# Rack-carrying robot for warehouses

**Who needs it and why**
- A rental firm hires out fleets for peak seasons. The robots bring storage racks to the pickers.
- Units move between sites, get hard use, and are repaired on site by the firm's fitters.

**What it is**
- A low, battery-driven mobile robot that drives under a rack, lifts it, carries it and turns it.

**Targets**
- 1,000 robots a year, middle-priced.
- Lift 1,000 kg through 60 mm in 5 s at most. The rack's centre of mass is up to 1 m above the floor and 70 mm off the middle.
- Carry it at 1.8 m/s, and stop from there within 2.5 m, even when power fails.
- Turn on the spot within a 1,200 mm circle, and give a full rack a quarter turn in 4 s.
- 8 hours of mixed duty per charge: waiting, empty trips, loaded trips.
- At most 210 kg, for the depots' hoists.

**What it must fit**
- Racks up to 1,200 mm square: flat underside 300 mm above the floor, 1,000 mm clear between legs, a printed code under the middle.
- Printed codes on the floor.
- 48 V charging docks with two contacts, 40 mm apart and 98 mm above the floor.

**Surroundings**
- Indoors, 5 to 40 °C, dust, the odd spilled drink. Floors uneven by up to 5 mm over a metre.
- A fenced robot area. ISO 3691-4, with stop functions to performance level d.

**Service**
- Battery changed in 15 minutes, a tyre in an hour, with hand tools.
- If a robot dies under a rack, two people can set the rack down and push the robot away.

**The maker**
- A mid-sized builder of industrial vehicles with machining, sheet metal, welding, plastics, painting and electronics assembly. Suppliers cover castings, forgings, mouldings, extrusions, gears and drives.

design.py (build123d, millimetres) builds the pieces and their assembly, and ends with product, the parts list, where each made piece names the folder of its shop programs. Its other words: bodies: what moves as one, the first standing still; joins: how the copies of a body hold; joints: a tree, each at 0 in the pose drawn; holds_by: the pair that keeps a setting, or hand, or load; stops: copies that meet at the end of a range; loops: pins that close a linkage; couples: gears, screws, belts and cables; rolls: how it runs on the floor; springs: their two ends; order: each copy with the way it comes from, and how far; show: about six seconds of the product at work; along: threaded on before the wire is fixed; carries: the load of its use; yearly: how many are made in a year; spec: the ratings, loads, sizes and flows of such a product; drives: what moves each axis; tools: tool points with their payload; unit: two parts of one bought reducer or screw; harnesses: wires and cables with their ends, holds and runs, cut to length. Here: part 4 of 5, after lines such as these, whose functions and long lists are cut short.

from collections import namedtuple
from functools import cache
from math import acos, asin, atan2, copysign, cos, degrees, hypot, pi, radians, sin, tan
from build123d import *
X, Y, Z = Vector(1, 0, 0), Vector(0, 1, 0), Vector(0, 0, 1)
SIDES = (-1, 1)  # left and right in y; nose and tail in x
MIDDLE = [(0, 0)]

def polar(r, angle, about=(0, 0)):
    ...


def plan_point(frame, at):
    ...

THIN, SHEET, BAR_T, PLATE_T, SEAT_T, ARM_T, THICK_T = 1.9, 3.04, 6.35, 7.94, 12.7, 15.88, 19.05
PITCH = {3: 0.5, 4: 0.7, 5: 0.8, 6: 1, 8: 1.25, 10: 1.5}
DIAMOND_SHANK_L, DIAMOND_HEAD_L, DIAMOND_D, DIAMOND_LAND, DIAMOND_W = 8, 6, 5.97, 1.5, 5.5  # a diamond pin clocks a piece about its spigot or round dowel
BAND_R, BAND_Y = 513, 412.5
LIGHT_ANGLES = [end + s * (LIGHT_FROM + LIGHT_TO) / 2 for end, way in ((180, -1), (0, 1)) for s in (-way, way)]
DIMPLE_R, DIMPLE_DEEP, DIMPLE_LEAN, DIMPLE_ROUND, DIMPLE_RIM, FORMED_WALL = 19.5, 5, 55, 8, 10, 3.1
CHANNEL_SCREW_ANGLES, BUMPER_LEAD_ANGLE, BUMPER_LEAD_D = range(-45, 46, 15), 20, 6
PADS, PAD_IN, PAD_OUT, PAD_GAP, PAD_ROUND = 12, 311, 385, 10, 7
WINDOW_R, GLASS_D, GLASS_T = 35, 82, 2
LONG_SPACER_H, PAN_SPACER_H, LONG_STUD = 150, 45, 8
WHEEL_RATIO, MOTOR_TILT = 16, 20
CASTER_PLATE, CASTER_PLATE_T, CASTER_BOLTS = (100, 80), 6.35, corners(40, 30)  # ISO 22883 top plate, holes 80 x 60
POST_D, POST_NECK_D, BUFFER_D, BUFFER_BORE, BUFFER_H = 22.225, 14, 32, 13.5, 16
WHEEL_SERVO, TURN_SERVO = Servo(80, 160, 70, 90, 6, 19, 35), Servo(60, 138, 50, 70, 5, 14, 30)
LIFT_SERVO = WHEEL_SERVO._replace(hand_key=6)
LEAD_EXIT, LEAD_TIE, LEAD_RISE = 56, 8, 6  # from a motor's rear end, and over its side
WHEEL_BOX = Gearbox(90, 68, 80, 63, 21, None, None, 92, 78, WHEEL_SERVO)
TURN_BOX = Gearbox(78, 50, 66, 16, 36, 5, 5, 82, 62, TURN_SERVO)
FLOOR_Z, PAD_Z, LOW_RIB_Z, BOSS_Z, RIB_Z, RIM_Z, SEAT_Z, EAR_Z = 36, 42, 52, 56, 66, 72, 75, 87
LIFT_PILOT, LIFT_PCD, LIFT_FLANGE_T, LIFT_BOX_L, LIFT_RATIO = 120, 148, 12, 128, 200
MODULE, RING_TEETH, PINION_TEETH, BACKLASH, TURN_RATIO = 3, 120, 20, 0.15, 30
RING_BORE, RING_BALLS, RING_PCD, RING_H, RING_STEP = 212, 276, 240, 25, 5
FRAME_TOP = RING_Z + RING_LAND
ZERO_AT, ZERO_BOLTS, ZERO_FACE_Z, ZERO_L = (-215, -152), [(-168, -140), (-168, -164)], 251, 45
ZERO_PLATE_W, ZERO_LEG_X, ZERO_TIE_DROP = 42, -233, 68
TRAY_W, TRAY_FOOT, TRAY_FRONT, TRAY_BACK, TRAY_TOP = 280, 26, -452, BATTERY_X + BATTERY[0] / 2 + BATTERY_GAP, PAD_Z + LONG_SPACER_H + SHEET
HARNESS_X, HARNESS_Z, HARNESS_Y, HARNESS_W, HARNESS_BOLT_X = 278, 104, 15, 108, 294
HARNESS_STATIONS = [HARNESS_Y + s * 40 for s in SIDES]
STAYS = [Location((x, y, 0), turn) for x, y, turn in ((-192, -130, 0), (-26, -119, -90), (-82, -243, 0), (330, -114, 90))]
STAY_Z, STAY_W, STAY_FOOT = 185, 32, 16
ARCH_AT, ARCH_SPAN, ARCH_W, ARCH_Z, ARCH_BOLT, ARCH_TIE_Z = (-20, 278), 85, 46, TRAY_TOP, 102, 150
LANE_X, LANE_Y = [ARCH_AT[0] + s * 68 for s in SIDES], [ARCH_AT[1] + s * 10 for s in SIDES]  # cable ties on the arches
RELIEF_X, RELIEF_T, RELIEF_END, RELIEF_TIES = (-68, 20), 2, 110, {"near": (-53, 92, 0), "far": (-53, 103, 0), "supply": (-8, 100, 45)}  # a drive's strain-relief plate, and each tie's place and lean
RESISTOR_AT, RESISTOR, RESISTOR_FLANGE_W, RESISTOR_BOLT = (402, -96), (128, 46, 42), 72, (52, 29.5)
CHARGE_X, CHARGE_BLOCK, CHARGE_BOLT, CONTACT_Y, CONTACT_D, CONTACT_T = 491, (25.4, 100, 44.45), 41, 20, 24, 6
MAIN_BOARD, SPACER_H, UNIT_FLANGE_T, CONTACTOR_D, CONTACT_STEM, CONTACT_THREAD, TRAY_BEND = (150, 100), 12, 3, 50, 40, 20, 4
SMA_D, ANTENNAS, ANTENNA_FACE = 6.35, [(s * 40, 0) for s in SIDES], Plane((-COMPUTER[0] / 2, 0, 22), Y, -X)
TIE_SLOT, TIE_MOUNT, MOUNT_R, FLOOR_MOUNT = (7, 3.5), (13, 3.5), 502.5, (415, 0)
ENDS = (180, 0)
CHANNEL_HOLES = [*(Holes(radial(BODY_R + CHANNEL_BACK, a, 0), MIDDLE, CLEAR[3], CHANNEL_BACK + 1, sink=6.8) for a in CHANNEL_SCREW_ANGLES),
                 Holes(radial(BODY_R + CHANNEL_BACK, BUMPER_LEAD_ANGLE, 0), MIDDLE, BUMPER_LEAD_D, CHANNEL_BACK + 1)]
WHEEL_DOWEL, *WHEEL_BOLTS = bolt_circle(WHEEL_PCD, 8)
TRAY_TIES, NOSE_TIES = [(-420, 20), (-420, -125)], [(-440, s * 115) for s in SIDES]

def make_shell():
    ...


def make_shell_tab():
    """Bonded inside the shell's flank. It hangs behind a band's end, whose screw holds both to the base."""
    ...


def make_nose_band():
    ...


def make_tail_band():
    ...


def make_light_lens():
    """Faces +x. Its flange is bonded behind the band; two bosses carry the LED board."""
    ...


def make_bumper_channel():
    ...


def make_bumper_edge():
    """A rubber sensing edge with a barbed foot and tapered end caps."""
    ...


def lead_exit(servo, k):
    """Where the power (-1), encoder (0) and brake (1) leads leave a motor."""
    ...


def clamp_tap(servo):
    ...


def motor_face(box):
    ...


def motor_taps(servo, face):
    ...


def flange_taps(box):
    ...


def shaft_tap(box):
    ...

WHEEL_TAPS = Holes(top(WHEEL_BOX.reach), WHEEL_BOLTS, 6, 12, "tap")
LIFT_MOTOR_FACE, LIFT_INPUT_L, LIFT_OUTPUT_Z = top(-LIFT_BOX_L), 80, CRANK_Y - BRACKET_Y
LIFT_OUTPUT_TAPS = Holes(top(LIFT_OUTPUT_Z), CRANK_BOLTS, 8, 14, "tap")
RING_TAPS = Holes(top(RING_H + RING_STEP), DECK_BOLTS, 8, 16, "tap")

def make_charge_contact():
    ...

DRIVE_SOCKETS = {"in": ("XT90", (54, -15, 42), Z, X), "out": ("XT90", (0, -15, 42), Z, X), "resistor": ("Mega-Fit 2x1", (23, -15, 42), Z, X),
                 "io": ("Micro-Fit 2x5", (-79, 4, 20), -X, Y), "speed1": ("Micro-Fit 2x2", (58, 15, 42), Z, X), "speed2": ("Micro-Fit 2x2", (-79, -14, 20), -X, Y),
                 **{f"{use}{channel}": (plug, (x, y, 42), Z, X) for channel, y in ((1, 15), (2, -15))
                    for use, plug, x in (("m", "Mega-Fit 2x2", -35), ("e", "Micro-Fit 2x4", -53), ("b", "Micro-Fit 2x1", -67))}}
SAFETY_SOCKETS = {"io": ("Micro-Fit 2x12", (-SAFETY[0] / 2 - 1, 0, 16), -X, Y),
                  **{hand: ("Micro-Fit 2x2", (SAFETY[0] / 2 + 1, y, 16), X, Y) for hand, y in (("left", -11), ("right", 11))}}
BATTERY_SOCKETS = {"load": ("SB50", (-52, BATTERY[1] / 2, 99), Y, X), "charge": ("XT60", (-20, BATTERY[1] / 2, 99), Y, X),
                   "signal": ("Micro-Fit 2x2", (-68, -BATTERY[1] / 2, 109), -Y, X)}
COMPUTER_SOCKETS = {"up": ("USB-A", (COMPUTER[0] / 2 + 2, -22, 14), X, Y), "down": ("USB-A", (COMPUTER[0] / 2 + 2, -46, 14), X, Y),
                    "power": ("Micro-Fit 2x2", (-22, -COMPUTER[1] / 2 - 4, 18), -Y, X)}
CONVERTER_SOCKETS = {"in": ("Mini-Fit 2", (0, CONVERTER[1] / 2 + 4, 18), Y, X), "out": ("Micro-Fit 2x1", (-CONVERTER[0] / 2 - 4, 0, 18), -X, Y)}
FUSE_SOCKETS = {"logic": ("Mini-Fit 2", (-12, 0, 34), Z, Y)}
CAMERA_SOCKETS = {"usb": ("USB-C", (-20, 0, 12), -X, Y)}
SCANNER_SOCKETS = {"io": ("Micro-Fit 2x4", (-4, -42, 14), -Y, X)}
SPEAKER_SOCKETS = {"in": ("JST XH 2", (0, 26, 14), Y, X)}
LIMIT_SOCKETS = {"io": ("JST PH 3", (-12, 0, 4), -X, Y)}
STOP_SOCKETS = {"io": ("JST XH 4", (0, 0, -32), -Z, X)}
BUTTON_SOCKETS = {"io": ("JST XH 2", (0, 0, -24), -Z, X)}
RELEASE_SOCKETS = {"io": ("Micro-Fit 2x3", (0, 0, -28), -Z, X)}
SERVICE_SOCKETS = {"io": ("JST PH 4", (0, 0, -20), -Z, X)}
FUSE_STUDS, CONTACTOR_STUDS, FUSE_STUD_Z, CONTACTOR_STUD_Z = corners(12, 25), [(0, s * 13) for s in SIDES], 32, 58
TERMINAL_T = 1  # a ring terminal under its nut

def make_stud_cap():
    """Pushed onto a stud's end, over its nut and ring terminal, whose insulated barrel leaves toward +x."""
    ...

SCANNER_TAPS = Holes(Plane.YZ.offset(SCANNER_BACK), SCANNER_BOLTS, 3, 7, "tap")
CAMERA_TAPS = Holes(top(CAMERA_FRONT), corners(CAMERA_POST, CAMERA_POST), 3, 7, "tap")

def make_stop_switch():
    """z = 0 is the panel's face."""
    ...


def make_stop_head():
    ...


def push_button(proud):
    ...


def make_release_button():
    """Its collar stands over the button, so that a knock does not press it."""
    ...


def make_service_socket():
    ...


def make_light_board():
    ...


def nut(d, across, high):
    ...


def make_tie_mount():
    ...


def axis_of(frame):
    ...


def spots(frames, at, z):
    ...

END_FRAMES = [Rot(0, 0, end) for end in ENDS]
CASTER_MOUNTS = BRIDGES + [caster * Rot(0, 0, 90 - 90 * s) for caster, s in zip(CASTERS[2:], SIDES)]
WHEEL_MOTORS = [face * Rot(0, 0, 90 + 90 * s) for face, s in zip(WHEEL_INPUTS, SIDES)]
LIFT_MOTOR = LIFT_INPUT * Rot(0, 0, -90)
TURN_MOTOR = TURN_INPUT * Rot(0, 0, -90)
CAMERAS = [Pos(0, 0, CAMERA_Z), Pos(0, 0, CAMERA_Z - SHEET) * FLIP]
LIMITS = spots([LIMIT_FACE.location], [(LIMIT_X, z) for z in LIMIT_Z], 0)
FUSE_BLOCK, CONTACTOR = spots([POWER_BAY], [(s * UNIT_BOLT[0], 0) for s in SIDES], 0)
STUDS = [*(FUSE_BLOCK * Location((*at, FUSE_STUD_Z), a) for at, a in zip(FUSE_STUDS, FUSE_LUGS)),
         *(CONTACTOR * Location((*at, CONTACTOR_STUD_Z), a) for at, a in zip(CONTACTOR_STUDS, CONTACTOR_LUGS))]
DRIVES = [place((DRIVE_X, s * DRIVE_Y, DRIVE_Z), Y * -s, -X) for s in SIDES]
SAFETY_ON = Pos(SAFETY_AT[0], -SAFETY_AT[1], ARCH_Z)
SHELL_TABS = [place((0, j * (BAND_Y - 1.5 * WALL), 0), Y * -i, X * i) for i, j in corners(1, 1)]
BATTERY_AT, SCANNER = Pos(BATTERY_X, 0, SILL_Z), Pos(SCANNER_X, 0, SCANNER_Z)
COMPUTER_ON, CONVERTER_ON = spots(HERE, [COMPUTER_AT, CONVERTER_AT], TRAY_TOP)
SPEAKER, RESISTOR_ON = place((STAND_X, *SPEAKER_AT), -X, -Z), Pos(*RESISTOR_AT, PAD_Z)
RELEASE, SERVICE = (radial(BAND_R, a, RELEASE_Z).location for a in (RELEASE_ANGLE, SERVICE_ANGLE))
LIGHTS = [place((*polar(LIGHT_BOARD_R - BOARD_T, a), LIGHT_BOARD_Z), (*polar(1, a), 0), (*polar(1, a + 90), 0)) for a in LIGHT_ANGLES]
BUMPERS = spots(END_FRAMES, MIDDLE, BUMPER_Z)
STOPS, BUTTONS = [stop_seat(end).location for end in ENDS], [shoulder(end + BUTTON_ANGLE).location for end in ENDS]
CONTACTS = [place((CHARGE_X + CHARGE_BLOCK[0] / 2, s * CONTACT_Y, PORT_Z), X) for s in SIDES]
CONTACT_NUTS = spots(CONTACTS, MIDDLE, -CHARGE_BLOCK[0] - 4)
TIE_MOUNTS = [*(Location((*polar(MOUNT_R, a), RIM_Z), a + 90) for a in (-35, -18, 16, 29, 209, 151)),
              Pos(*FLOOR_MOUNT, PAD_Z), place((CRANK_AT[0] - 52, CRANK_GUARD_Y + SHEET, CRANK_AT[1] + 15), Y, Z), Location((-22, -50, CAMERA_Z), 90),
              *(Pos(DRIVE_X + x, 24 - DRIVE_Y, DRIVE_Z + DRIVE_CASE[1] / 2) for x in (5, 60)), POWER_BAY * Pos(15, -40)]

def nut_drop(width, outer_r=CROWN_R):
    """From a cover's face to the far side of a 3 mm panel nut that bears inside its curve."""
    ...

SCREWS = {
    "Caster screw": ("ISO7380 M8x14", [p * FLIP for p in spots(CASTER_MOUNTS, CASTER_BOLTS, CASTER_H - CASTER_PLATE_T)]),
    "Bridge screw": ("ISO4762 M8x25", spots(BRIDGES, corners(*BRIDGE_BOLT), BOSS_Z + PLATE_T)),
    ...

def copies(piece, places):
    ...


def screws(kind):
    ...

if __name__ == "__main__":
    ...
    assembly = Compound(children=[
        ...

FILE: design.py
        *copies(make_charge_contact(), CONTACTS),  # Charge contact
        *copies(nut(8, 13, 4), CONTACT_NUTS + spots(CONTACT_NUTS, MIDDLE, -TERMINAL_T - 4)),  # Contact nut
        *copies(nut(6, 10, 5.2), spots(STUDS, MIDDLE, TERMINAL_T)),  # Stud nut
        *copies(make_stud_cap(), STUDS),  # Stud cap
        *copies(make_tie_mount(), TIE_MOUNTS),  # Tie mount
        *copies(make_bumper_channel(), BUMPERS),  # Bumper channel
        *copies(make_bumper_edge(), BUMPERS),  # Bumper edge
        END_FRAMES[0] * make_nose_band(),  # Nose band-1
        END_FRAMES[1] * make_tail_band(),  # Tail band-1
        *copies(make_light_lens(), [Rot(0, 0, a) for a in LIGHT_ANGLES]),  # Light lens
        *copies(make_light_board(), LIGHTS),  # Light board
        Location() * make_shell(),  # Shell-1
        *copies(make_shell_tab(), SHELL_TABS),  # Shell tab
        *copies(make_stop_switch(), STOPS),  # Stop switch
        *copies(make_stop_head(), STOPS),  # Stop head
        *copies(nut(22, 25, 3), spots(STOPS, MIDDLE, -FORMED_WALL - 3)),  # Stop nut
        BUTTONS[0] * push_button(3),  # Power button-1
        BUTTONS[1] * push_button(4.5),  # Reset button-1
        *copies(nut(16, 19, 3), spots(BUTTONS, MIDDLE, -nut_drop(19))),  # Button nut
        RELEASE * make_release_button(),  # Release button-1
        RELEASE * Pos(0, 0, -nut_drop(25, BAND_R)) * nut(22, 25, 3),  # Release nut-1
        SERVICE * make_service_socket(),  # Service socket-1
        SERVICE * Pos(0, 0, -nut_drop(19, BAND_R)) * nut(16, 19, 3),  # Socket nut-1
        *screws("Caster screw"),  # Caster screw
        *screws("Bridge screw"),  # Bridge screw
        *screws("Bogie screw"),  # Bogie screw
        *screws("Post screw"),  # Post screw
        *screws("Spring screw"),  # Spring screw
        *screws("Bushing screw"),  # Bushing screw
        *screws("Wheel gearbox screw"),  # Wheel gearbox screw
        *screws("Motor screw"),  # Motor screw
        *screws("Clamp screw"),  # Clamp screw
        *screws("Wheel screw"),  # Wheel screw
        *screws("Pedestal screw"),  # Pedestal screw
        *screws("Bracket screw"),  # Bracket screw
        *screws("Lift gearbox screw"),  # Lift gearbox screw
        *screws("Crank screw"),  # Crank screw
        *screws("Crank pin screw"),  # Crank pin screw
        *screws("Guard screw"),  # Guard screw
        *screws("Lug screw"),  # Lug screw
        *screws("Guide screw"),  # Guide screw
        *screws("Turn gearbox screw"),  # Turn gearbox screw
        *screws("Turn motor screw"),  # Turn motor screw
        *screws("Pinion screw"),  # Pinion screw
        *screws("Ring screw"),  # Ring screw
        *screws("Sensor plate screw"),  # Sensor plate screw
        *screws("Vane screw"),  # Vane screw
        *screws("Deck screw"),  # Deck screw
        *screws("Zero target screw"),  # Zero target screw
        *screws("Well screw"),  # Well screw
        *screws("Camera screw"),  # Camera screw
        *screws("Ring light screw"),  # Ring light screw
        *screws("Limit screw"),  # Limit screw
        *screws("Camera bridge screw"),  # Camera bridge screw
        *screws("Harness screw"),  # Harness screw
        *screws("Battery screw"),  # Battery screw
        *screws("Tray screw"),  # Tray screw
        *screws("Tray unit screw"),  # Tray unit screw
        *screws("Stand screw"),  # Stand screw
        *screws("Speaker screw"),  # Speaker screw
        *screws("Scanner screw"),  # Scanner screw
        *screws("Unit screw"),  # Unit screw
        *screws("Board screw"),  # Board screw
        *screws("Charge block screw"),  # Charge block screw
        *screws("Channel screw"),  # Channel screw
        *screws("Light screw"),  # Light screw
        *screws("Cover screw"),  # Cover screw
        *screws("Corner screw"),  # Corner screw
        *screws("Arch screw"),  # Arch screw
        *screws("Drive bracket screw"),  # Drive bracket screw
        *screws("Controller screw"),  # Controller screw
        *screws("Resistor screw"),  # Resistor screw
        *screws("Pan screw"),  # Pan screw
    ])


# ---- Wiring
#
# Rails
#   48 V motors   battery (60 A), 40 A fuse, contactor, AWG10 to the right drive and on to the left one; 30 A while it speeds a rack up
#   48 V charge   tail contacts, AWG12, to the battery's fused charge port; 20 A
#   48 V logic    5 A fuse, AWG18, to the converter; 1 A
#   48 V brake    the left drive's chopper, AWG14, to the brake resistor; it opens at 56 V and serves both drives, which share the rail
#   24 V          converter (5 A), to the main board and its 3.5 A fuse: computer, safety controller, contactor, the drives' logic, scanner, speaker, lights, sensors; 1.9 A,
#                 and 1 A more while the release button frees the wheels
#   24 V brakes   each drive makes it from the motors' rail, or takes it from its release inputs; 0.5 A a brake
#   5 V           the computer's USB ports for the cameras, the drives' logic for the encoders; 3.3 V from the main board's regulator
# Loads and inputs
#   left wheel motor, encoder and brake     left drive, channel 1      harness "Left wheel"
#   lift motor, encoder and brake           left drive, channel 2      "Lift"
#   turn motor, encoder and brake           right drive, channel 1     "Turntable"
#   right wheel motor, encoder and brake    right drive, channel 2     "Right wheel"
#   the wheels' sine and cosine tracks      safety controller          "Left speed", and "Tail" for the right one
#   cameras                                 computer                   "Cameras"
#   scanner, speaker, nose lights, nose bumper, battery data and main switch, contactor coil and mirror contact    main board J3, "Nose"
#   nose stop button, power button          main board J4              "Panel"
#   drives' CAN, logic supply and safe stop inputs, tail lights, tail bumper, tail stop button, reset button       main board J5, "Tail"
#   release button, service socket          the drives' release inputs "Tail"
#   ring lights, lift limit sensors         main board J6              "Centre"
#   deck zero sensor                        main board J7              "Deck zero"
#   safety controller                       main board J8              "Safety"
# Stop buttons (in series, in two channels), bumpers and the scanner's two stop outputs reach the safety controller by plain tracks of the main board.
# Any of them drops ENABLE_A and ENABLE_B, of which each drive needs both; test pulses find a short on any of these wires. The drives brake with the motors
# (2.2 s from 2 m/s with a rack), cut the torque and set all four brakes. A third output opens the contactor after 3 s, and its mirror contact is read back.
# Such a stop gives back 2.4 kJ, at 2.2 kW at first. What a full battery refuses goes into the resistor, which takes 2.6 kW at 56 V and 7.5 kJ in 5 s.
# The brakes are spring-applied: on a loss of power or a drive's fault they stop a loaded robot in 2.2 m and hold it.
# The drives' logic and the encoders stay on through a stop, so no position is lost. Buttons and bumpers need the reset button; after a scanner stop
# the robot goes on when the field is clear. The safety controller selects that field from its own inputs, not from CAN: both wheels' sine and cosine tracks,
# which only pass through the drives, and both lift sensors. If tracks or sensors disagree, it takes the longest field and stops the robot.
# Recovery: the release button frees both wheels during any stop, and 175 N then push a loaded robot; a towing eye screws into the tail. A dead robot's wheels are freed
# by a 24 V hand pack on the service socket. No drive gives torque while a release input is live. No wire there frees the lift's brake. With the tail band off,
# 100 turns of a key in the lift motor's shaft set a rack down against that brake. The robot is hoisted by swivel rings in place of four deck screws.
# Nothing on the deck is wired, so that it turns without end. The battery keeps its charge port dead until it finds a charger's voltage there.
# CANH and CANL are twisted pairs; they are listed as single wires

STOP_NETS = (["TEST_A", "STOP_A1", "TEST_B", "STOP_B1"], ["STOP_A1", "STOP_A2", "STOP_B1", "STOP_B2"])
DRIVE_NETS, KEY_NETS = ["ENABLE_A", "CANH", "CANL", "+24V", "GND", "ENABLE_B"], ["KEY_A", "KEY_B"]
SCAN_NETS, NOSE_EDGE_NETS, TAIL_EDGE_NETS = ["SCAN_A", "SCAN_B", "FIELD_1", "FIELD_2", "FIELD_3"], ["NOSE_EDGE_A", "NOSE_EDGE_B"], ["TAIL_EDGE_A", "TAIL_EDGE_B"]
# The main board's sockets J1 to J8: what each one reaches, with the nets in the order of the pins.
BRANCHES = {
    "supply": {"converter": ["VIN", "GND"]},
    "host": {"computer": ["+24V", "GND", "CANH", "CANL"]},
    "nose": {"scanner": ["+24V", "GND", "SCAN_WARN", *SCAN_NETS], "speaker": ["+24V", "SPEAKER"], "left light": ["+24V", "LIGHT_NOSE>RETURN"],
             "right light": ["+24V", "LIGHT_NOSE>RETURN"], "bumper": NOSE_EDGE_NETS, "battery": ["CANH", "CANL", *KEY_NETS], "contactor": ["COIL", "GND", "+24V", "MIRROR"]},
    "panel": {"stop": STOP_NETS[0], "button": KEY_NETS},
    "tail": {"left drive": DRIVE_NETS, "right drive": DRIVE_NETS, "left light": ["+24V", "LIGHT_TAIL>RETURN"], "right light": ["+24V", "LIGHT_TAIL>RETURN"],
             "bumper": TAIL_EDGE_NETS, "stop": STOP_NETS[1], "button": ["+24V", "RESET"]},
    "centre": {"upper ring": ["+24V", "RING_UP>RETURN"], "lower ring": ["+24V", "RING_DOWN>RETURN"], "low": ["+24V", "LIFT_LOW", "GND"], "high": ["+24V", "LIFT_HIGH", "GND"]},
    "zero": {"sensor": ["+24V", "DECK_ZERO", "GND"]},
    "safety": {"controller": ["ENABLE_A", "CANH", "CANL", "ENABLE_B", "GND", "+24V", *SCAN_NETS,
                              *TAIL_EDGE_NETS, "STOP_A2", "STOP_B2", "RESET", *NOSE_EDGE_NETS, "COIL", "MIRROR", "TEST_A", "TEST_B", "LIFT_LOW", "LIFT_HIGH"]},
}
BOARD_PLUGS = {plug: [net.partition(">")[0] for nets in ends.values() for net in nets] for plug, ends in BRANCHES.items()}
COLOURS = {"+24V": "red", "VIN": "red", "GND": "black", "CANH": "yellow", "CANL": "green", "ENABLE_A": "orange", "ENABLE_B": "violet"}
STUD_HOSTS = 4 * ["Fuse block-1"] + 2 * ["Contactor-1"]


def plugged(copy, frame, socket, **words):
    plug, at, out, row = socket
    mouth = Plane(frame * Plane(at, row, out).location)
    return {"on": copy, "by": plug, "at": mouth.origin, "out": mouth.z_dir, "row": mouth.x_dir, **words}


def on_board(plug):
    return {"board": "Main board-1", "ref": f"J{list(BRANCHES).index(plug) + 1}"}


def lamp(copy):
    return {"board": copy, "ref": "J1"}


def on_drive(k, socket):
    return plugged(f"Servo drive-{k}", DRIVES[k - 1], DRIVE_SOCKETS[socket], keyed="labelled, and cut to reach only its own socket")


def motor_lead(copy, frame, servo, k, **words):
    return plugged(copy, frame, ("lead", lead_exit(servo, k), -Z, Y), **words)


def on_stud(k):
    return plugged(STUD_HOSTS[k], STUDS[k], ("ring M6", (0, 0, 0), X, Z))


def tie(copy, at, along):
    return {"tie": copy, "at": at, "along": along}


def lane(side, j, rise):
    """The two ties on a cable arch, in its inner (0) or outer (1) lane."""
    return {name: tie(f"Cable arch-{SIDES.index(side) + 1}", (x, side * LANE_Y[j], ARCH_Z + rise), X) for name, x in zip(("front", "rear"), LANE_X)}


def mount(k, rise):
    face = Plane(TIE_MOUNTS[k - 1])
    return tie(f"Tie mount-{k}", face.offset(TIE_MOUNT[1] + rise).origin, face.x_dir)


def on_stay(k, off=4):
    return tie(f"Cable stay-{k}", (*plan_point(STAYS[k - 1], (0, off)), STAY_Z), Plane(STAYS[k - 1]).x_dir)


def on_relief(k, station, channel, rise=5):
    """A tie on a drive's strain-relief plate, on the side of that channel's sockets."""
    (x, z, lean), face = RELIEF_TIES[station], Plane(DRIVES[k - 1])
    return tie(f"Servo drive-{k}", face.from_local_coords((x, -SIDES[channel - 1] * (RELIEF_T / 2 + rise), z)), face.z_dir - face.x_dir * tan(radians(lean)))


def fork(at, along):
    return {"at": at, "along": along}


def covered(cover, *via):
    return {"via": list(via), "cover": cover}


def board_wires(plug, size="AWG24"):
    pins = [(net, f"{end}.{pin}") for end, nets in BRANCHES[plug].items() for pin, net in enumerate(nets, 1)]
    return [[net, f"{plug}.{k}", to, f"{size} {COLOURS.get(net, 'white')}", 1.9 if plug in ("supply", "host") else 0.2] for k, (net, to) in enumerate(pins, 1)]


def pair(net, plus, minus, size, amps):
    """Both wires of a 48 V circuit, each from one pin to another."""
    return [[net, *plus, f"{size} red", amps], ["0V", *minus, f"{size} black", amps]]


def phases(size, amps):
    return [[net, f"motor.{k}", f"drive.{k}", f"{size} silicone {colour}", amps] for k, net, colour in zip((1, 2, 3), "UVW", ("red", "white", "black"))]


def screened(kind, d, start, end, nets):
    colours = ("red", "black", "blue", "white", "green", "yellow", "grey", "pink")
    return {"kind": f"{len(nets)}x0.14 screened {kind}", "d": d, "from": start, "to": end, "cores": [[net, str(k), str(k), colours[k - 1], 0.1] for k, net in enumerate(nets, 1)]}


ENCODER_NETS, SPEED_NETS = ["+5V", "0V", "DATA+", "DATA-"], ["SIN+", "SIN-", "COS+", "COS-"]
ENCODER_CABLE, SAFE_ENCODER_CABLE = (screened("robot cable", d, "encoder", "feedback", nets) for d, nets in ((4.4, ENCODER_NETS), (5.4, ENCODER_NETS + SPEED_NETS)))
# At rest, the release button's two changeover contacts join the wheels' release inputs to the service socket.
RELEASE_WIRES = [[net, start, end, f"AWG24 {COLOURS.get(net, 'brown')}", 1.5 if net == "GND" else 0.5] for net, start, end in (
    ("+24V", "left drive.7", "release.1"), ("FREE_LEFT", "release.2", "left drive.8"), ("SERVICE_LEFT", "service.1", "release.3"),
    ("+24V", "right drive.7", "release.4"), ("FREE_RIGHT", "release.5", "right drive.9"), ("SERVICE_RIGHT", "service.2", "release.6"),
    ("GND", "service.4", "left drive.10"))]
BRAKE_WIRES = [["BRAKE", "brake.1", "release.1", "AWG22 flex brown", 0.5], ["0V", "brake.2", "release.2", "AWG22 flex blue", 0.5]]


def motor_harness(name, copy, frame, servo, drive, channel, station, power, encoder, way, holds=()):
    """A motor's three leads in one braid, tied to the motor's lug and to the drive's strain-relief plate. All three plugs latch."""
    lug, more = Plane(frame).from_local_coords((servo.side / 2 + LEAD_RISE, 0, LEAD_TIE - servo.length)), RELIEF_TIES[station][1] - RELIEF_TIES["near"][1]
    return {"name": name, "after": "Tie mount-11", "wires": phases(*power) + BRAKE_WIRES, "cables": [encoder],
            "ends": {"motor": motor_lead(copy, frame, servo, -1, pitch=3.8), "encoder": motor_lead(copy, frame, servo, 0), "brake": motor_lead(copy, frame, servo, 1, pitch=2),
                     **{end: on_drive(drive, f"{use}{channel}") for end, use in (("drive", "m"), ("feedback", "e"), ("release", "b"))}},
            "holds": {"lug": tie(copy, lug, axis_of(frame)), **dict(holds), "plate": on_relief(drive, station, channel)},
            "runs": [["motor", 51, "lug"], ["encoder", 48, "lug"], ["brake", 51, "lug"], covered("braid", "lug", *way, "plate"),
                     ["plate", 43 + more, "drive"], ["plate", 44 + more, "feedback"], ["plate", 46 + more, "release"]]}


def bumper_plug(k, way, **words):
    """One half of the inline pair that lies on the floor behind a bumper."""
    angle = ENDS[k - 1] + BUMPER_LEAD_ANGLE + 5
    return {"on": "Base-1", "by": "Micro-Fit 2x1", "at": (*polar(474, angle), FLOOR_Z + 3.5), "out": (*polar(way, angle + 90), 0), "row": Z, **words}


def bumper_harness(k, name):
    lead = plugged(f"Bumper edge-{k}", BUMPERS[k - 1] * CHANNEL_HOLES[-1].face.location, ("lead", (0, 0, 0), -Z, X), pitch=1.5)
    return {"name": f"{name} bumper", "after": "Bumper edge-2", "runs": [covered("twisted", "edge", 65, "plug")],
            "ends": {"edge": lead, "plug": bumper_plug(k, -1, mates=f"{name}.bumper", fitted_in_place=True)},
            "wires": [[net, f"edge.{n}", f"plug.{n}", f"AWG24 {COLOURS.get(net, 'white')}", 0.01] for n, net in enumerate(BRANCHES[name.lower()]["bumper"], 1)]}


def panel_ends(k, button):
    """Plugged through the opening of a band, with the shell in its place."""
    return {"stop": plugged(f"Stop switch-{k}", STOPS[k - 1], STOP_SOCKETS["io"], after="@shell"), "button": plugged(button, BUTTONS[k - 1], BUTTON_SOCKETS["io"], after="@shell")}


def on_battery(socket, **words):
    return plugged("Battery-1", BATTERY_AT, BATTERY_SOCKETS[socket], after="Battery screw-1", **words)


HARNESSES = [
    {"name": "Battery", "after": "Charge block screw-1",
     "ends": {"battery": on_battery("load"),
              "fuse": on_stud(3), "bus": on_stud(1)},
     "runs": [["battery", 172, (-400, 270, 168), "fuse"], ["battery", 108, "bus"]],
     "wires": pair("+48V", ("battery.1", "fuse.1"), ("battery.2", "bus.1"), "AWG10 silicone", 31)},
    {"name": "Fuse link", "after": "Charge block screw-1",
     "ends": {"fuse": on_stud(2), "contactor": on_stud(4)},
     "runs": [["fuse", 90, "contactor"]], "wires": [["+48V", "fuse.1", "contactor.1", "AWG10 silicone red", 30]]},
    {"name": "Logic feed", "after": "Charge block screw-1",
     "ends": {"fuse": plugged("Fuse block-1", FUSE_BLOCK, FUSE_SOCKETS["logic"]), "converter": plugged("Converter-1", CONVERTER_ON, CONVERTER_SOCKETS["in"])},
     "runs": [covered("twisted", "fuse", 160, (-342, 205, 222), "converter")], "wires": pair("+48V", ("fuse.1", "converter.1"), ("fuse.2", "converter.2"), "AWG18", 1)},
    {"name": "Power", "after": "Charge block screw-1",
     "ends": {"contactor": on_stud(5), "bus": on_stud(0),
              "charge": on_battery("charge"), "right in": on_drive(2, "in"), "right out": on_drive(2, "out"), "left": on_drive(1, "out"), "chopper": on_drive(1, "resistor"),
              "resistor": plugged("Brake resistor-1", RESISTOR_ON, ("lead", (-RESISTOR[0] / 2, 12, RESISTOR[2] / 2), -X, Y), pitch=6),
              **{pole: {"on": f"Contact nut-{k}", "by": "ring M8", "at": CONTACT_NUTS[k - 1].position, "out": (0, -0.3 * SIDES[k - 1], -1), "row": -X} for k, pole in ((1, "plus"), (2, "minus"))}},
     "holds": {**lane(1, 1, 7), "bridge": mount(12, 6), "guard": mount(8, 6.5), "stay": on_stay(4, -8), "join": fork((262, 250, 184), (2, -1, 0)),
               "left plate": on_relief(1, "supply", 2), "right plate": on_relief(2, "supply", 2),
               **{f"plate {k}": tie("Harness plate-1", (HARNESS_X + 7, y, HARNESS_Z), Y) for k, y in enumerate(HARNESS_STATIONS, 1)}, "floor": mount(7, 4.5)},
     "runs": [["contactor", 160, (-165, 320, 200), "front"], ["bus", 92, "bridge"],
              covered("braid", "charge", 175, (-335, 188, 152), (-290, 200, 150), "bridge", 182, (-170, 292, 180), "front", 140, "rear"), covered("braid", "rear", 122, "right in"),
              covered("braid", "rear", 225, (150, 278, 202), (210, 272, 196), "join", 165, (325, 212, 205), "guard", 185, (322, 155, 100), (292, 110, 92), "plate 2"),
              ["right out", 42, "right plate"], covered("braid", "right plate", 76, "join"),
              covered("braid", "plate 2", 83, "plate 1", 152, "stay", 238, (322, -190, 184), (270, -248, 178), "left plate"),
              ["left plate", 42, "left"], ["left plate", 60, "chopper"], covered("twisted", "resistor", 185, (318, -72, 90), (328, -72, 165), "stay"),
              ["plate 1", 200, (315, -65, 80), (365, -25, 52), "floor"], ["floor", 90, (462, -15, 56), "plus"], ["floor", 90, (462, 15, 56), "minus"]],
     "wires": [*pair("+48V", ("contactor.1", "right in.1"), ("bus.1", "right in.2"), "AWG10 silicone", 30),
               *pair("+48V", ("right out.1", "left.1"), ("right out.2", "left.2"), "AWG10 silicone", 19),
               *([net, f"chopper.{k}", f"resistor.{k}", "AWG14 silicone white", 10] for k, net in enumerate(("+48V", "CHOPPER"), 1)),
               *pair("CHARGE", ("plus.1", "charge.1"), ("minus.1", "charge.2"), "AWG12 silicone", 20)]},
    *(motor_harness(f"{hand} wheel", f"Wheel motor-{k}", WHEEL_MOTORS[k - 1], WHEEL_SERVO, k, k, "far", ("AWG14", 19), SAFE_ENCODER_CABLE, (120,))
      for k, hand in enumerate(("Left", "Right"), 1)),
    motor_harness("Lift", "Lift motor-1", LIFT_MOTOR, LIFT_SERVO, 1, 2, "near", ("AWG14", 19), ENCODER_CABLE, (190, (320, -258, 187))),
    motor_harness("Turntable", "Turn motor-1", TURN_MOTOR, TURN_SERVO, 2, 1, "near", ("AWG16", 11), ENCODER_CABLE,
                  (178, (-182, 254, 180), "front", 140, "rear", 225, (150, 276, 180), (220, 274, 176)), lane(1, 0, 5)),
    {"name": "Left speed", "after": "Tie mount-11", "runs": [["drive", 105, "controller"]], "cables": [screened("cable", 4.4, "drive", "controller", SPEED_NETS)],
     "ends": {"drive": on_drive(1, "speed1"), "controller": plugged("Safety controller-1", SAFETY_ON, SAFETY_SOCKETS["left"], keyed="labelled")}},
    {"name": "Safety", "after": "Spacer-8", "ends": {"safety": on_board("safety"), "controller": plugged("Safety controller-1", SAFETY_ON, SAFETY_SOCKETS["io"])},
     "holds": {"arch": lane(-1, 1, 5)["front"]}, "runs": [covered("braid", "safety", 235, (-235, -335, 212), "arch", 56, "controller")], "wires": board_wires("safety")},
    {"name": "Computer", "after": "Spacer-8",
     "ends": {"supply": on_board("supply"), "host": on_board("host"), "converter": plugged("Converter-1", CONVERTER_ON, CONVERTER_SOCKETS["out"]),
              "computer": plugged("Computer-1", COMPUTER_ON, COMPUTER_SOCKETS["power"])},
     "holds": {**{f"tray {k}": tie("Tray-1", (*at, TRAY_TOP + 2.5), Y) for k, at in enumerate(TRAY_TIES, 1)}, "join": fork((-345, -190, 202), (1, -1, 0))},
     "runs": [["converter", 65, "tray 1", 150, "tray 2", 110, (-395, -165, 204), "join"], ["computer", 70, "join"], ["join", 88, "supply"], ["join", 102, "host"]],
     "wires": board_wires("supply", "AWG18") + board_wires("host", "AWG22")},
    {"name": "Cameras", "after": "Antenna-1",
     "ends": {**{way: plugged("Computer-1", COMPUTER_ON, COMPUTER_SOCKETS[way], keyed="either port serves") for way in ("up", "down")},
              **{f"camera {k}": plugged(f"Camera-{k}", frame, CAMERA_SOCKETS["usb"], keyed="either cable serves") for k, frame in enumerate(CAMERAS, 1)}},
     "holds": {"stay": on_stay(1)},
     "runs": [["up", 104, "stay"], ["down", 94, "stay"], ["stay", 225, (-116, -112, 182), (-84, -30, 169), "camera 1"], ["stay", 225, (-118, -110, 175), (-86, -30, 150), "camera 2"]],
     "cables": [{"kind": "USB cable", "d": 4, "from": way, "to": f"camera {k}", "amps": 0.3} for k, way in ((1, "up"), (2, "down"))]},
    {"name": "Nose", "after": "Bumper edge-2",
     "ends": {"nose": on_board("nose"), "scanner": plugged("Scanner-1", SCANNER, SCANNER_SOCKETS["io"], keyed="labelled", after="Stand screw-1"),
              "speaker": plugged("Speaker-1", SPEAKER, SPEAKER_SOCKETS["in"], after="Stand screw-1"),
              "left light": lamp("Light board-1"), "right light": lamp("Light board-2"), "bumper": bumper_plug(1, 1, mates="Nose bumper.plug"),
              "battery": on_battery("signal", keyed="labelled"),
              "contactor": plugged("Contactor-1", CONTACTOR, ("lead", (-CONTACTOR_D / 2, 0, 20), -X, Y), pitch=2)},
     "holds": {"left": mount(5, 4), "tray 1": tie("Tray-1", (*NOSE_TIES[0], TRAY_TOP + 2.5), Y), "tray 2": tie("Tray-1", (*NOSE_TIES[1], TRAY_TOP + 2.5), Y), "right": mount(6, 2),
               "corner": fork((-395, -285, 118), (-1, 1, -2)), "fan": fork((-460, -180, 112), (0, 1, 1))},
     "runs": [covered("braid", "nose", 150, (-362, -272, 195), (-388, -288, 150), "corner", 80, "left", 82, "fan"), ["fan", 142, (-480, -100, 124), "scanner"], ["fan", 74, "speaker"],
              ["left", 150, (-448, -210, 125), (-425, -192, 160), "battery"], ["corner", 75, (-408, -280, 102), "left light"], ["corner", 130, (-420, -255, 70), (-428, -235, 46), "bumper"],
              covered("braid", "fan", 135, (-448, -165, 180), "tray 1", 235, "tray 2", 205, (-446, 168, 182), (-456, 200, 112), "right"), ["right", 115, (-405, 285, 105), "right light"],
              covered("braid", "right", 255, (-385, 310, 125), (-310, 318, 155), "contactor")],
     "wires": board_wires("nose")},
    {"name": "Panel", "after": "Spacer-8", "ends": {"panel": on_board("panel"), **panel_ends(1, "Power button-1")},
     "runs": [["panel", 190, (-320, -255, 215), (-365, -205, 180), "stop"], ["panel", 160, (-305, -285, 205), (-340, -285, 190), "button"]], "wires": board_wires("panel")},
    {"name": "Tail", "after": "Bumper edge-2",
     "ends": {"tail": on_board("tail"), "left drive": on_drive(1, "io"), "right drive": on_drive(2, "io"), "left light": lamp("Light board-3"), "right light": lamp("Light board-4"),
              "bumper": bumper_plug(2, 1, mates="Tail bumper.plug"), **panel_ends(2, "Reset button-1"),
              "speed": on_drive(2, "speed2"), "controller": plugged("Safety controller-1", SAFETY_ON, SAFETY_SOCKETS["right"], keyed="labelled"),
              "release": plugged("Release button-1", RELEASE, RELEASE_SOCKETS["io"]), "service": plugged("Service socket-1", SERVICE, SERVICE_SOCKETS["io"])},
     "holds": {**lane(-1, 0, 5), "join": fork((135, -318, 224), (1, -1, 0)), "ledge 1": mount(10, 5), "ledge 2": mount(11, 5), "fan": fork((318, -358, 205), (1, 0, -1)),
               **{f"rim {k}": mount(k, 4.5) for k in range(1, 5)}, "split": fork((348, 342, 165), (-1, 1, 1)),
               "block": tie("Charge block-1", (CHARGE_X, 0, SEAT_Z + CHARGE_BLOCK[2] + 4.5), Y)},
     "runs": [covered("braid", "tail", 178, (-190, -298, 207), "front", 140, "rear", 110, "join", 92, "ledge 1", 56, "ledge 2", 72, "fan", 190, (358, -340, 125),
                      "rim 1", 158, (446, -222, 82), "rim 2", 177, (490, -75, 115), "block", 160, (490, 75, 122), "rim 3", 120, "rim 4"), ["join", 88, "controller"],
              ["fan", 65, (322, -370, 190), "left drive"], ["rim 1", 115, (420, -262, 105), "left light"], ["rim 4", 115, (405, 285, 105), "right light"], ["rim 4", 115, (412, 262, 60), "bumper"],
              covered("braid", "rim 4", 190, (388, 312, 115), "split"), ["split", 80, "right drive"], ["split", 88, "speed"],
              covered("braid", "block", 150, (470, -40, 128), (445, -62, 142), "release"), covered("braid", "block", 185, (468, -50, 122), (445, -95, 135), "service"),
              covered("braid", "rim 4", 215, (405, 255, 130), (385, 190, 180), "stop"), ["rim 4", 210, (392, 280, 140), (358, 262, 195), "button"]],
     "wires": board_wires("tail") + RELEASE_WIRES, "cables": [screened("cable", 4.4, "speed", "controller", SPEED_NETS)]},
    bumper_harness(1, "Nose"),
    bumper_harness(2, "Tail"),
    {"name": "Centre", "after": "Spacer-8",
     "ends": {"centre": on_board("centre"), "upper ring": lamp("Ring light-1"), "lower ring": lamp("Ring light-2"),
              **{end: plugged(f"Limit sensor-{k}", LIMITS[k - 1], LIMIT_SOCKETS["io"], keyed="by the length of its branch") for k, end in ((1, "low"), (2, "high"))}},
     "holds": {"side": on_stay(3), "stay": on_stay(2), "bridge": mount(9, 3)},
     "runs": [covered("braid", "centre", 180, (-200, -255, 195), "side", 162, (-30, -205, 187), "stay", 80, "bridge"), ["bridge", 110, (-30, -28, 170), (-25, -58, 182), "upper ring"],
              ["bridge", 125, (-40, -28, 150), (-36, -50, 115), "lower ring"], ["bridge", 100, (-42, -32, 150), (-42, -62, 128), "high"], ["bridge", 145, (-44, -30, 148), (-40, -60, 80), "low"]],
     "wires": board_wires("centre")},
    {"name": "Deck zero", "after": "Spacer-8",
     "ends": {"zero": on_board("zero"), "sensor": plugged("Zero sensor-1", Pos(*ZERO_AT, ZERO_FACE_Z), ("lead", (0, 0, -ZERO_L), -Z, X))},
     "holds": {"arch": tie("Cable arch-1", (ARCH_AT[0] - ARCH_SPAN - SHEET - 2, -ARCH_AT[1], ARCH_TIE_Z), Z),
               "plate": tie("Sensor plate-1", (ZERO_LEG_X + 2, ZERO_AT[1], FRAME_TOP - ZERO_TIE_DROP), Z)},
     "runs": [["sensor", 50, "plate", 265, (-215, -205, 118), (-150, -262, 112), "arch", 210, (-150, -272, 185), (-225, -245, 205), "zero"]],
     "cables": [{"kind": "3x0.14 robot cable", "d": 3.5, "from": "zero", "to": "sensor",
                 "cores": [[net, str(k), str(k), colour, 0.02] for k, net, colour in zip((1, 2, 3), BOARD_PLUGS["zero"], ("brown", "black", "blue"))]}]},
]

# ---- Product


def named(piece, *numbers):
    """Names of copies: piece-1 to piece-n, or from the first number to the second."""
    first, last = numbers if len(numbers) == 2 else (1, numbers[0] if numbers else len(SCREWS[piece][1]))
    return [f"{piece}-{n}" for n in range(first, last + 1)]


def share(piece, k, each):
    """The copies that belong to unit k, counted from 1."""
    return named(piece, each * (k - 1) + 1, each * k)


def made(material, finish, *names, **words):
    return {name: {"folder": name.lower().replace(" ", "_"), "material": material, "finish": finish, **words} for name in names}


def unit(name, grams, finish, material="steel", threads=()):
    return {"bought": name, "grams": grams, "finish": finish, "material": material, "threads": list(threads)}


def thread(male, d, pitch, z0, z1, face=Plane.XY, at=MIDDLE):
    return [{"male": male, "d": d, "pitch": pitch, "from": face.from_local_coords((*p, z0)), "to": face.from_local_coords((*p, z1))} for p in at]


def tapped(*patterns):
    return [t for holes in patterns for t in thread(False, holes.d, PITCH[holes.d], 0, -holes.depth, holes.face, holes.at)]


def put(names, way=Z, travel=60):
    return {"put": [names] if isinstance(names, str) else names, "from": way, "travel": travel}


def first(*names):
    return {"put": list(names)}

def fasten(kind, k=None, each=None):
    """Steps that drive a kind of screw, or unit k's share of it, each along its own axis."""
    steps = {}
    for name in share(kind, k, each) if k else named(kind):
        way = axis_of(SCREWS[kind][1][int(name.rpartition("-")[2]) - 1])
        steps.setdefault(tuple(round(v, 5) + 0.0 for v in way), []).append(name)
    return [put(names, way, float(SCREWS[kind][0].partition("x")[2]) + (45 if kind == "Clamp screw" else 10)) for way, names in steps.items()]


def group(name, steps, way=Z, travel=250):
    return [{"group": name, "steps": steps}, put("@" + name, way, travel)]


def hinge(name, on, moves, at, axis=Y, **words):
    return {"name": name, "type": "hinge", "on": on, "moves": moves, "at": at, "axis": axis, **words}


def pivot(at, y):
    return at[0], y, at[1]


def gearbox_parts(name, k=1):
    return [f"{name} gearbox{part}-{k}" for part in ("", " output", " input")]


def caster_steps(k):
    """Each screw goes in sideways over the wheels, which are then swivelled clear of the driver; next to a bogie's shaft it comes from inboard."""
    along, inboard = Plane(CASTER_MOUNTS[k - 1]).x_dir, Y * -SIDES[(k - 1) % 2]
    way = lambda x: [X * -10, inboard * 100] if k > 2 and along.X * x < 0 else [along * x]
    return [put([f"Caster {part}-{k}" for part in ("plate", "fork", "wheels")], -Z),
            *({"put": [name], "path": [Z * -15, *way(x)]} for name, (x, _) in zip(share("Caster screw", k, 4)[::-1], CASTER_BOLTS[::-1]))]


def drive_unit_steps(k):
    out, motor = Y * SIDES[k - 1], WHEEL_MOTORS[k - 1]
    return [first(f"Carrier-{k}"), put(f"Bogie shaft-{k}", out, 70), put([f"Caster seat-{k}", f"Spring seat-{k}"], -out), *caster_steps(k + 2),
            *(step for n, s in zip((2 * k - 1, 2 * k), SIDES) for step in group(f"bogie block {n}", [first(f"Bogie block-{n}"), put(f"Flanged bush-{n + 4}", Y * -s)], Y * s, 40)),
            *group(f"wheel gearmotor {k}", [first(*gearbox_parts("Wheel", k)), put([f"Wheel motor-{k}", f"Wheel rotor-{k}"], -axis_of(motor)),
                                            *fasten("Motor screw", k, 4), *fasten("Clamp screw", k, 1)], -out, 70), *fasten("Wheel gearbox screw", k, 4)]


def wheel_steps(k):
    return [{"group": f"wheel {k}", "steps": [first(f"Wheel hub-{k}"), {"put": [f"Tyre-{k}"], "in_place": "poured"}, put(f"Wheel dowel-{k}", Y * -SIDES[k - 1])]},
            {"put": [f"@wheel {k}"], "path": [Y * 10 * SIDES[k - 1], Z * 250]}, *fasten("Wheel screw", k, len(WHEEL_BOLTS))]


def rocker_steps(k):
    steps = [first(f"Rocker shaft-{k}"), *(put(arm, Y * s, 100) for arm, s in zip(share("Rocker arm", k, 3), (-1, 1, 1))),
             *(put(bush, Y * s, 20) for bush, s in zip(share("Bush", k, 3), (-1, -1, 1)))]
    for n, s in zip((2 * k - 1, 2 * k), SIDES):
        steps += group(f"pedestal {n}", [first(f"Pedestal-{n}"), put(f"Flanged bush-{n}", Y * -s)], Y * s, 40)
        steps += [put(share("Link", n, 2), Z), put(f"Pin-{n}", Y * -s, 36), put(f"Clip-{n}", X, 25)]
        steps += [*group(f"lug {n}", [first(f"Lug-{n}"), put(f"Bush-{n + 6}", -Y, 20)], Z, 50), put(f"Pin-{n + 4}", Y * -s, 36), put(f"Clip-{n + 4}", X, 25)]
    return steps


def band_steps(name, k):
    steps = [first(name)]
    for n in (2 * k - 1, 2 * k):
        inward = -axis_of(LIGHTS[n - 1])
        steps += [put(f"Light lens-{n}", inward, 20), put(f"Light board-{n}", inward, 20), *fasten("Light screw", n, 2)]
    return steps


WHEEL_MOTOR_NAME = "servo motor 48 V 750 W 2.39 Nm 3000 rpm (3500 at most), frame 80, with PL d sine-cosine encoder and 24 V 3.2 Nm spring brake for emergency stops of 1.5 kJ"
LIFT_MOTOR_NAME = "servo motor 48 V 750 W 2.39 Nm 3000 rpm, frame 80, with encoder, 24 V 4 Nm spring brake and a hexagon socket in its rear shaft end"
TURN_MOTOR_NAME = "servo motor 48 V 400 W 1.27 Nm 3000 rpm, frame 60, with encoder and 24 V 1.3 Nm spring brake"
WHEEL_BOX_NAME = f"right-angle planetary gearbox, size {WHEEL_BOX.d}, {WHEEL_RATIO}:1, sealed, ISO 9409 output flange in taper roller bearings for 5 kN"
TURN_BOX_NAME = f"right-angle planetary gearbox, size {TURN_BOX.d}, {TURN_RATIO}:1, sealed, keyed shaft in two ball bearings"
LIFT_BOX_NAME = f"planetary gearbox, size 140, {LIFT_RATIO}:1, sealed, output flange in taper roller bearings"
RING_NAME = f"four-point slewing bearing {RING_BORE} x 366 x 30, sealed, {RING_TEETH} teeth of module {MODULE}"
CASTER_NAME, BALL_NAME = "twin-wheel swivel castor 100 mm, 600 kg at 8 km/h", "maintenance-free spherical plain bearing GE20C"
DIAMOND_NAME = f"diamond locating pin, hardened and ground, shank 6 m6 x {DIAMOND_SHANK_L}, head {DIAMOND_D} x {DIAMOND_HEAD_L}"
STOP_NAME = "emergency stop button 22 mm, latching, 2 NC contacts 24 V 3 A"
HANDS, CASTER_NAMES = ("left", "right"), ("front left", "front right", "rear left", "rear right")
YELLOW, BLACK, GREY = "#f9a51a paint", "#141418 plastic", "#8f9194 paint"

product = {
    "name": "Shelf-lifting warehouse robot",
    "yearly": 1000,
    "pieces": {
        **made("aluminium A356", GREY, "Base"),
        **made("ductile iron", "blackened steel", "Wheel hub"),
        **made("ABS", YELLOW, "Shell"),
        **made("ABS", BLACK, "Nose band", "Tail band", "Camera well", "Shell tab", "Board cover", "Pan"),
        **made("PC", "#d5dcf5 plastic", "Light lens"),
        **made("aluminium 6061-T6", "#4b4d55 paint", "Deck"),
        **made("aluminium 6061-T6", "aluminium", "Lift frame", "Pedestal", "Bogie block", "Lug", "Gearbox bracket"),
        **made("aluminium 6063-T6", "aluminium", "Bumper channel"),
        **made("aluminium 5052-H32", "aluminium", "Tray", "Sensor plate", "Drive bracket"),
        **made("aluminium 5052-H32", "black paint", "Scanner stand"),
        **made("mild steel S235", "zinc steel", "Cable arch", "Camera bridge", "Crank guard", "Pinion guard"),
        **made("structural steel S355", "zinc steel", "Caster bridge", "Carrier", "Caster seat", "Bogie shaft", "Rocker shaft", "Rocker arm", "Link", "Tie bar", "Connecting rod"),
        **made("structural steel S355", "zinc steel", "Spring seat", "Spring post"),
        **made("spring steel", "blackened steel", "Spring"),
        **made("steel DC01", "zinc steel", "Vane", "Harness plate", "Cable stay"),
        **made("steel C45", "steel", "Rod"),
        **made("alloy steel 42CrMo4", "blackened steel", "Pin", "Crank"),
        **made("case-hardening steel 16MnCr5", "blackened steel", "Pinion"),
        **made("acetal (POM)", "black plastic", "Charge block"),
        **made("copper", "nickel", "Charge contact", threads=thread(True, 8, PITCH[8], -CONTACT_STEM, CONTACT_THREAD - CONTACT_STEM)),
        **made("rubber NBR", "#3d3f46 plastic", "Pad", "Stop collar"),
        **made("rubber", "black rubber", "Tyre"),
        **made("FR4", "green plastic", "Main board", "Light board"),
        **made("FR4", "black plastic", "Ring light"),
        "Caster plate": unit(CASTER_NAME, 650, "zinc steel"),
        "Caster fork": unit(CASTER_NAME, 650, "zinc steel"),
        "Caster wheels": unit(CASTER_NAME, 1000, "#7a2a20 plastic", "polyurethane"),  # the twin wheels turn apart; drawn as one
        "Guide bushing": unit("flanged plain linear bearing with pilot, 30 x 45 x 123, aluminium with a full-length PTFE lining for 10 MPa", 360, "aluminium", "aluminium"),
        "Guide mount": unit("rubber-metal bush for M8, 25 x 12/14, 800 N/mm across", 25, "zinc steel"),
        # The gearboxes come with loose parallel keys, drawn as one with their shafts
        "Wheel gearbox": unit(WHEEL_BOX_NAME, 3900, "aluminium", "aluminium", tapped(flange_taps(WHEEL_BOX), motor_taps(WHEEL_SERVO, motor_face(WHEEL_BOX)))),
        "Wheel gearbox output": unit(WHEEL_BOX_NAME, 900, "steel", threads=tapped(WHEEL_TAPS)),
        "Wheel gearbox input": unit(WHEEL_BOX_NAME, 200, "steel", threads=tapped(clamp_tap(WHEEL_SERVO))),
        "Wheel motor": unit(WHEEL_MOTOR_NAME, 2500, "black paint", "aluminium"),
        "Wheel rotor": unit(WHEEL_MOTOR_NAME, 900, "steel"),
        "Lift gearbox": unit(LIFT_BOX_NAME, 8800, "dark grey paint", threads=tapped(motor_taps(LIFT_SERVO, LIFT_MOTOR_FACE))),
        "Lift gearbox output": unit(LIFT_BOX_NAME, 4000, "steel", threads=tapped(LIFT_OUTPUT_TAPS)),
        "Lift gearbox input": unit(LIFT_BOX_NAME, 200, "steel", threads=tapped(clamp_tap(LIFT_SERVO))),
        "Lift motor": unit(LIFT_MOTOR_NAME, 2500, "black paint", "aluminium"),
        "Lift rotor": unit(LIFT_MOTOR_NAME, 900, "steel"),
        "Turn gearbox": unit(TURN_BOX_NAME, 1900, "aluminium", "aluminium", tapped(flange_taps(TURN_BOX), motor_taps(TURN_SERVO, motor_face(TURN_BOX)))),
        "Turn gearbox output": unit(TURN_BOX_NAME, 450, "steel", threads=tapped(shaft_tap(TURN_BOX))),
        "Turn gearbox input": unit(TURN_BOX_NAME, 120, "steel", threads=tapped(clamp_tap(TURN_SERVO))),
        "Turn motor": unit(TURN_MOTOR_NAME, 1350, "black paint", "aluminium"),
        "Turn rotor": unit(TURN_MOTOR_NAME, 400, "steel"),
        "Slewing ring inner": unit(RING_NAME, 4600, "steel"),
        "Slewing ring outer": unit(RING_NAME, 7700, "steel", threads=tapped(RING_TAPS)),
        "Spherical bearing inner": unit(BALL_NAME, 30, "steel"),
        "Spherical bearing outer": unit(BALL_NAME, 35, "steel"),
        "Flanged bush": unit("flanged PTFE-lined bronze bush 25 x 28 x 16.5", 22, "bronze", "bronze"),
        "Bush": unit("PTFE-lined bronze bush 16 x 18 x 15", 7, "bronze", "bronze"),
        "Spring cap": unit("washer 8.4 x 35 x 3", 21, "zinc steel"),
        "Buffer": unit(f"elastomer spring {BUFFER_D} x {BUFFER_BORE} x {BUFFER_H}, 90 Shore A", 13, "#b8401f plastic", "polyurethane rubber"),
        "Crank washer": unit("washer 8.4 x 24 x 2", 6, "zinc steel"),
        "Pinion washer": unit("washer 5.3 x 22 x 1.5", 4, "zinc steel"),
        "Clip": {"bought": "DIN6799 12"},
        **{name: {"bought": "ISO2338 6x20"} for name in ("Base dowel", "Ring dowel")},
        "Deck dowel": {"bought": "ISO2338 6x14"},
        **{name: unit(DIAMOND_NAME, 2.7, "steel") for name in ("Base diamond pin", "Crank dowel", "Wheel dowel")},
        "Clinch nut": {"bought": "CLINCH M4"},
        "Contact nut": {"bought": "ISO4035 M8"},
        "Stud nut": {"bought": "ISO4032 M6"},
        "Tie mount": unit("self-adhesive cable tie mount 13 x 13", 0.4, "white plastic", "PA6"),
        **{name: unit(f"hexagon spacer M4 x {length}, male and female", grams, finish, metal, thread(True, 4, PITCH[4], 0, -stud) + thread(False, 4, PITCH[4], length, length - 8))
           for name, length, stud, grams, finish, metal in (("Spacer", SPACER_H, 6, 4, "brass", "brass"), ("Pan spacer", PAN_SPACER_H, LONG_STUD, 15, "zinc steel", "steel"),
                                                            ("Long spacer", LONG_SPACER_H, LONG_STUD, 50, "zinc steel", "steel"))},
        "Zero sensor": unit("inductive proximity sensor M12, 4 mm, PNP, 24 V", 25, "nickel", "brass", thread(True, 12, 1, 0, -38)),
        "Sensor nut": unit("sensor nut M12 x 1", 4, "nickel", "brass", thread(False, 12, 1, 0, 4)),
        "Limit sensor": unit("slotted photoelectric sensor, 5 mm slot, PNP, 24 V", 5, "black plastic", "PBT"),
        "Window": unit(f"toughened glass disc {GLASS_D} x {GLASS_T}", 26, "clear", "glass"),
        "Camera": unit("USB code-reading camera with lens, 5 V 1.5 W", 70, "black paint", "aluminium", tapped(CAMERA_TAPS)),
        "Battery": unit("LiFePO4 battery pack 48 V 24 Ah in a slide-in steel case, with BMS protection, thermistors, charge fuse and electronic main switch", 14000, "#26364f paint"),
        "Computer": unit("fanless navigation computer 24 V 15 W with Wi-Fi radio, inertial unit and CAN", 600, "dark grey paint", "aluminium", thread(True, SMA_D, 0.706, 8, 0, ANTENNA_FACE, ANTENNAS)),
        "Antenna": unit("Wi-Fi stub antenna, SMA", 10, "black plastic", "TPE", thread(False, SMA_D, 0.706, 0, 8)),
        "Converter": unit("DC-DC converter 48 V to 24 V 120 W", 280, "aluminium", "aluminium"),
        "Scanner": unit("infrared obstacle scanner 24 V 4 W, seven selectable fields, two stop outputs", 300, "black plastic", "PC", tapped(SCANNER_TAPS)),
        "Speaker": unit("warning speaker 24 V 2 W", 70, "black plastic", "ABS"),
        "Fuse block": unit("fuse block 58 V with 40 A main fuse, 5 A logic fuse and negative bus", 180, "black plastic", "PA6", thread(True, 6, 1, FUSE_STUD_Z + 10, FUSE_STUD_Z, at=FUSE_STUDS)),
        "Contactor": unit("DC contactor 100 A with precharge and mirror contact, coil 24 V 4 W", 250, "black plastic", "PA6",
                          thread(True, 6, 1, CONTACTOR_STUD_Z + 10, CONTACTOR_STUD_Z, at=CONTACTOR_STUDS)),
        "Servo drive": unit("two-channel servo drive 48 V, 2 x 30 A (60 A peak), 24 V logic supply, CAN, two-input safe stop 1 (braking ramp, then safe torque off), "
                            "brake chopper, two brake outputs with release inputs, encoder loop-through, strain-relief plate", 650, "#30343c paint", "aluminium"),
        "Brake resistor": unit("aluminium-housed brake resistor 1.2 ohm with leads, size HS300, for pulses of 7.5 kJ in 5 s", 600, "aluminium", "aluminium"),
        "Safety controller": unit("safety controller PL d, 24 V 3 W, CAN, for a two-channel stop, two 8k2 edges, a scanner, two sine-cosine encoders and two position sensors, "
                                  "with two test-pulsed outputs and a delayed one", 150, "yellow plastic", "PA6"),
        "Stud cap": unit("insulating cap for an M6 stud with ring terminal", 1.5, "black rubber", "silicone"),
        "Bumper edge": unit("rubber safety edge 15 mm with end caps, 8k2 end resistor and lead", 170, "#2b2c31 plastic", "rubber EPDM"),
        "Stop switch": unit(STOP_NAME, 30, "black plastic", "PA6", thread(True, 22, 1, 0, -16)),
        "Stop head": unit(STOP_NAME, 12, "#d8222a plastic", "PA6"),
        **{name: unit("panel nut M22 x 1", 4, "nickel", "brass", thread(False, 22, 1, 0, 3)) for name in ("Stop nut", "Release nut")},
        # The plungers of these three buttons move; each is drawn as one piece
        "Power button": unit("stainless push button 16 mm, 1 NO contact 48 V 2 A", 15, "stainless steel", "stainless steel", thread(True, 16, 1, 0, -13)),
        "Reset button": unit("red push button 16 mm, 1 NO contact 48 V 2 A", 12, "#d8222a paint", "aluminium", thread(True, 16, 1, 0, -13)),
        "Release button": unit("latching push button 22 mm with guard collar, 2 changeover contacts 24 V 2 A", 20, "black plastic", "PA6", thread(True, 22, 1, 0, -14)),
        "Service socket": unit("M12 panel socket, 4 pins, 4 A", 18, "nickel", "brass", thread(True, 16, 1, 0, -11)),
        **{name: unit("panel nut M16 x 1", 3, "nickel", "brass", thread(False, 16, 1, 0, 3)) for name in ("Button nut", "Socket nut")},
        **{kind: {"bought": name} for kind, (name, _) in SCREWS.items()},
        **{kind: {"bought": SCREWS[kind][0], "finish": "blackened steel"} for kind in ("Well screw", "Corner screw")},
        "Deck screw": {"bought": SCREWS["Deck screw"][0], "finish": "#4b4d55 paint"},
        "Cover screw": {"bought": SCREWS["Cover screw"][0], "finish": "stainless steel"},
    },
    "bodies": {
        "chassis": ["Base-1"],
        **{f"{name} caster": [f"Caster fork-{k}"] for k, name in enumerate(CASTER_NAMES, 1)},
        **{f"{name} caster wheels": [f"Caster wheels-{k}"] for k, name in enumerate(CASTER_NAMES, 1)},
        **{f"{hand} drive unit": [*(f"{piece}-{k}" for piece in ("Carrier", "Caster seat", "Spring seat", "Bogie shaft", "Wheel gearbox", "Wheel motor")), f"Caster plate-{k + 2}",
                                  *share("Caster screw", k + 2, 4), *share("Wheel gearbox screw", k, 4), *share("Motor screw", k, 4)] for k, hand in enumerate(HANDS, 1)},
        **{f"{hand} wheel": [*(f"{piece}-{k}" for piece in ("Wheel hub", "Tyre", "Wheel gearbox output", "Wheel dowel")), *share("Wheel screw", k, len(WHEEL_BOLTS))]
           for k, hand in enumerate(HANDS, 1)},
        **{f"{hand} rotor": [f"Wheel rotor-{k}", f"Wheel gearbox input-{k}", f"Clamp screw-{k}"] for k, hand in enumerate(HANDS, 1)},
        **{f"{end} rocker": [f"Rocker shaft-{k}", *share("Rocker arm", k, 3), *share("Bush", k, 3)] for k, end in enumerate(("front", "rear"), 1)},
        # The pins are a slip fit in links and tie bars, kept by head and clip; they are listed as moving with them
        **{f"{name} link": [*share("Link", k, 2), *(f"{piece}-{n}" for piece in ("Pin", "Clip") for n in (k, k + 4))] for k, name in enumerate(CASTER_NAMES, 1)},
        "tie bars": [*named("Tie bar", 2), *named("Pin", 9, 11), *named("Clip", 9, 11)],
        "connecting rod": ["Connecting rod-1", "Spherical bearing outer-1", "Bush-11"],
        "crank": ["Crank-1", "Lift gearbox output-1", "Spherical bearing inner-1", "Crank dowel-1", "Crank washer-1", "Crank pin screw-1", *named("Crank screw")],
        "lift rotor": ["Lift rotor-1", "Lift gearbox input-1", "Clamp screw-3"],
        "lift frame": ["Lift frame-1", "Slewing ring inner-1", "Turn gearbox-1", "Turn motor-1", "Vane-1", "Sensor plate-1", "Zero sensor-1", *named("Sensor nut", 2),
                       *named("Lug", 4), *named("Bush", 7, 10), *named("Rod", 3), *named("Stop collar", 3), *named("Guide mount", 3),
                       *named("Ring dowel", 2), "Pinion guard-1", *share("Guard screw", 2, 2),
                       *(n for kind in ("Lug", "Guide", "Turn gearbox", "Turn motor", "Ring", "Sensor plate", "Vane") for n in named(kind + " screw"))],
        "pinion": ["Pinion-1", "Turn gearbox output-1", "Pinion washer-1", "Pinion screw-1"],
        "turn rotor": ["Turn rotor-1", "Turn gearbox input-1", "Clamp screw-4"],
        "deck": ["Deck-1", "Slewing ring outer-1", "Camera well-1", "Window-1", "Zero target screw-1", *named("Pad", PADS), *named("Deck dowel", 2), *named("Deck screw"), *named("Well screw")],
        **{f"{end} stop head": [f"Stop head-{k}"] for k, end in enumerate(("front", "rear"), 1)},
    },
    "joins": [
        *([f"Tyre-{k}", f"Wheel hub-{k}", "overmould"] for k in (1, 2)),
        *([f"{name} rotor-{k}", f"{name} gearbox input-{k}", "clamp"] for name, k in (("Wheel", 1), ("Wheel", 2), ("Lift", 1), ("Turn", 1))),
        *([arm, f"Rocker shaft-{k}", "weld"] for k in (1, 2) for arm in share("Rocker arm", k, 3)),
        *([bush, eye, "press"] for bush, eye in zip(named("Bush", 11), [*named("Rocker arm", 6), *named("Lug", 4), "Connecting rod-1"])),
        *([f"{piece}-{k}", f"Carrier-{k}", "weld"] for k in (1, 2) for piece in ("Bogie shaft", "Caster seat", "Spring seat")),
        *([f"{piece}-{k}", f"{host}-{k}", "press"] for k in (1, 2) for piece, host in (("Buffer", "Spring post"), ("Wheel dowel", "Wheel hub"))),
        *([bush, eye, "press"] for bush, eye in zip(named("Flanged bush", 8), named("Pedestal", 4) + named("Bogie block", 4))),
        ["Spherical bearing outer-1", "Connecting rod-1", "press"],
        *([f"Stop collar-{k}", f"Rod-{k}", "press"] for k in (1, 2, 3)),
        # The diamond pins of hubs and crank are pressed in on the bench, their lands across the radius, and slip into the gearboxes' flanges by hand.
        # Every dowel is shut in between two blind holes, or a hole and a slot. The clinch nuts are clinched as they are pressed
        *([pin, host, "press"] for piece, count, host in (("Base dowel", 9, "Base-1"), ("Base diamond pin", 5, "Base-1"), ("Crank dowel", 1, "Crank-1"),
                                                         ("Ring dowel", 2, "Slewing ring inner-1"), ("Deck dowel", 2, "Slewing ring outer-1"),
                                                         ("Guide mount", 3, "Lift frame-1"), ("Clinch nut", 8, "Tray-1")) for pin in named(piece, count)),
        *([name, host, "press"] for k, host in enumerate(("Scanner stand-1", *named("Drive bracket", 2)), 3) for name in share("Clinch nut", k, 4)),
        *([cap, host, "press"] for cap, host in zip(named("Stud cap", 6), STUD_HOSTS)),
        *([tab, "Shell-1", "glue"] for tab in named("Shell tab", 4)),
        *([pad, "Deck-1", "glue"] for pad in named("Pad", PADS)),
        ["Window-1", "Camera well-1", "glue"],
        *([name, host, "glue"] for name, host in zip(named("Tie mount", 12), 7 * ["Base-1"] + ["Crank guard-1", "Camera bridge-1"] + 2 * ["Servo drive-1"] + ["Caster bridge-2"])),
        *([lens, band_copy, "glue"] for k, band_copy in ((1, "Nose band-1"), (2, "Tail band-1")) for lens in share("Light lens", k, 2)),
        *([f"Bumper edge-{k}", f"Bumper channel-{k}", "snap"] for k in (1, 2)),
    ],
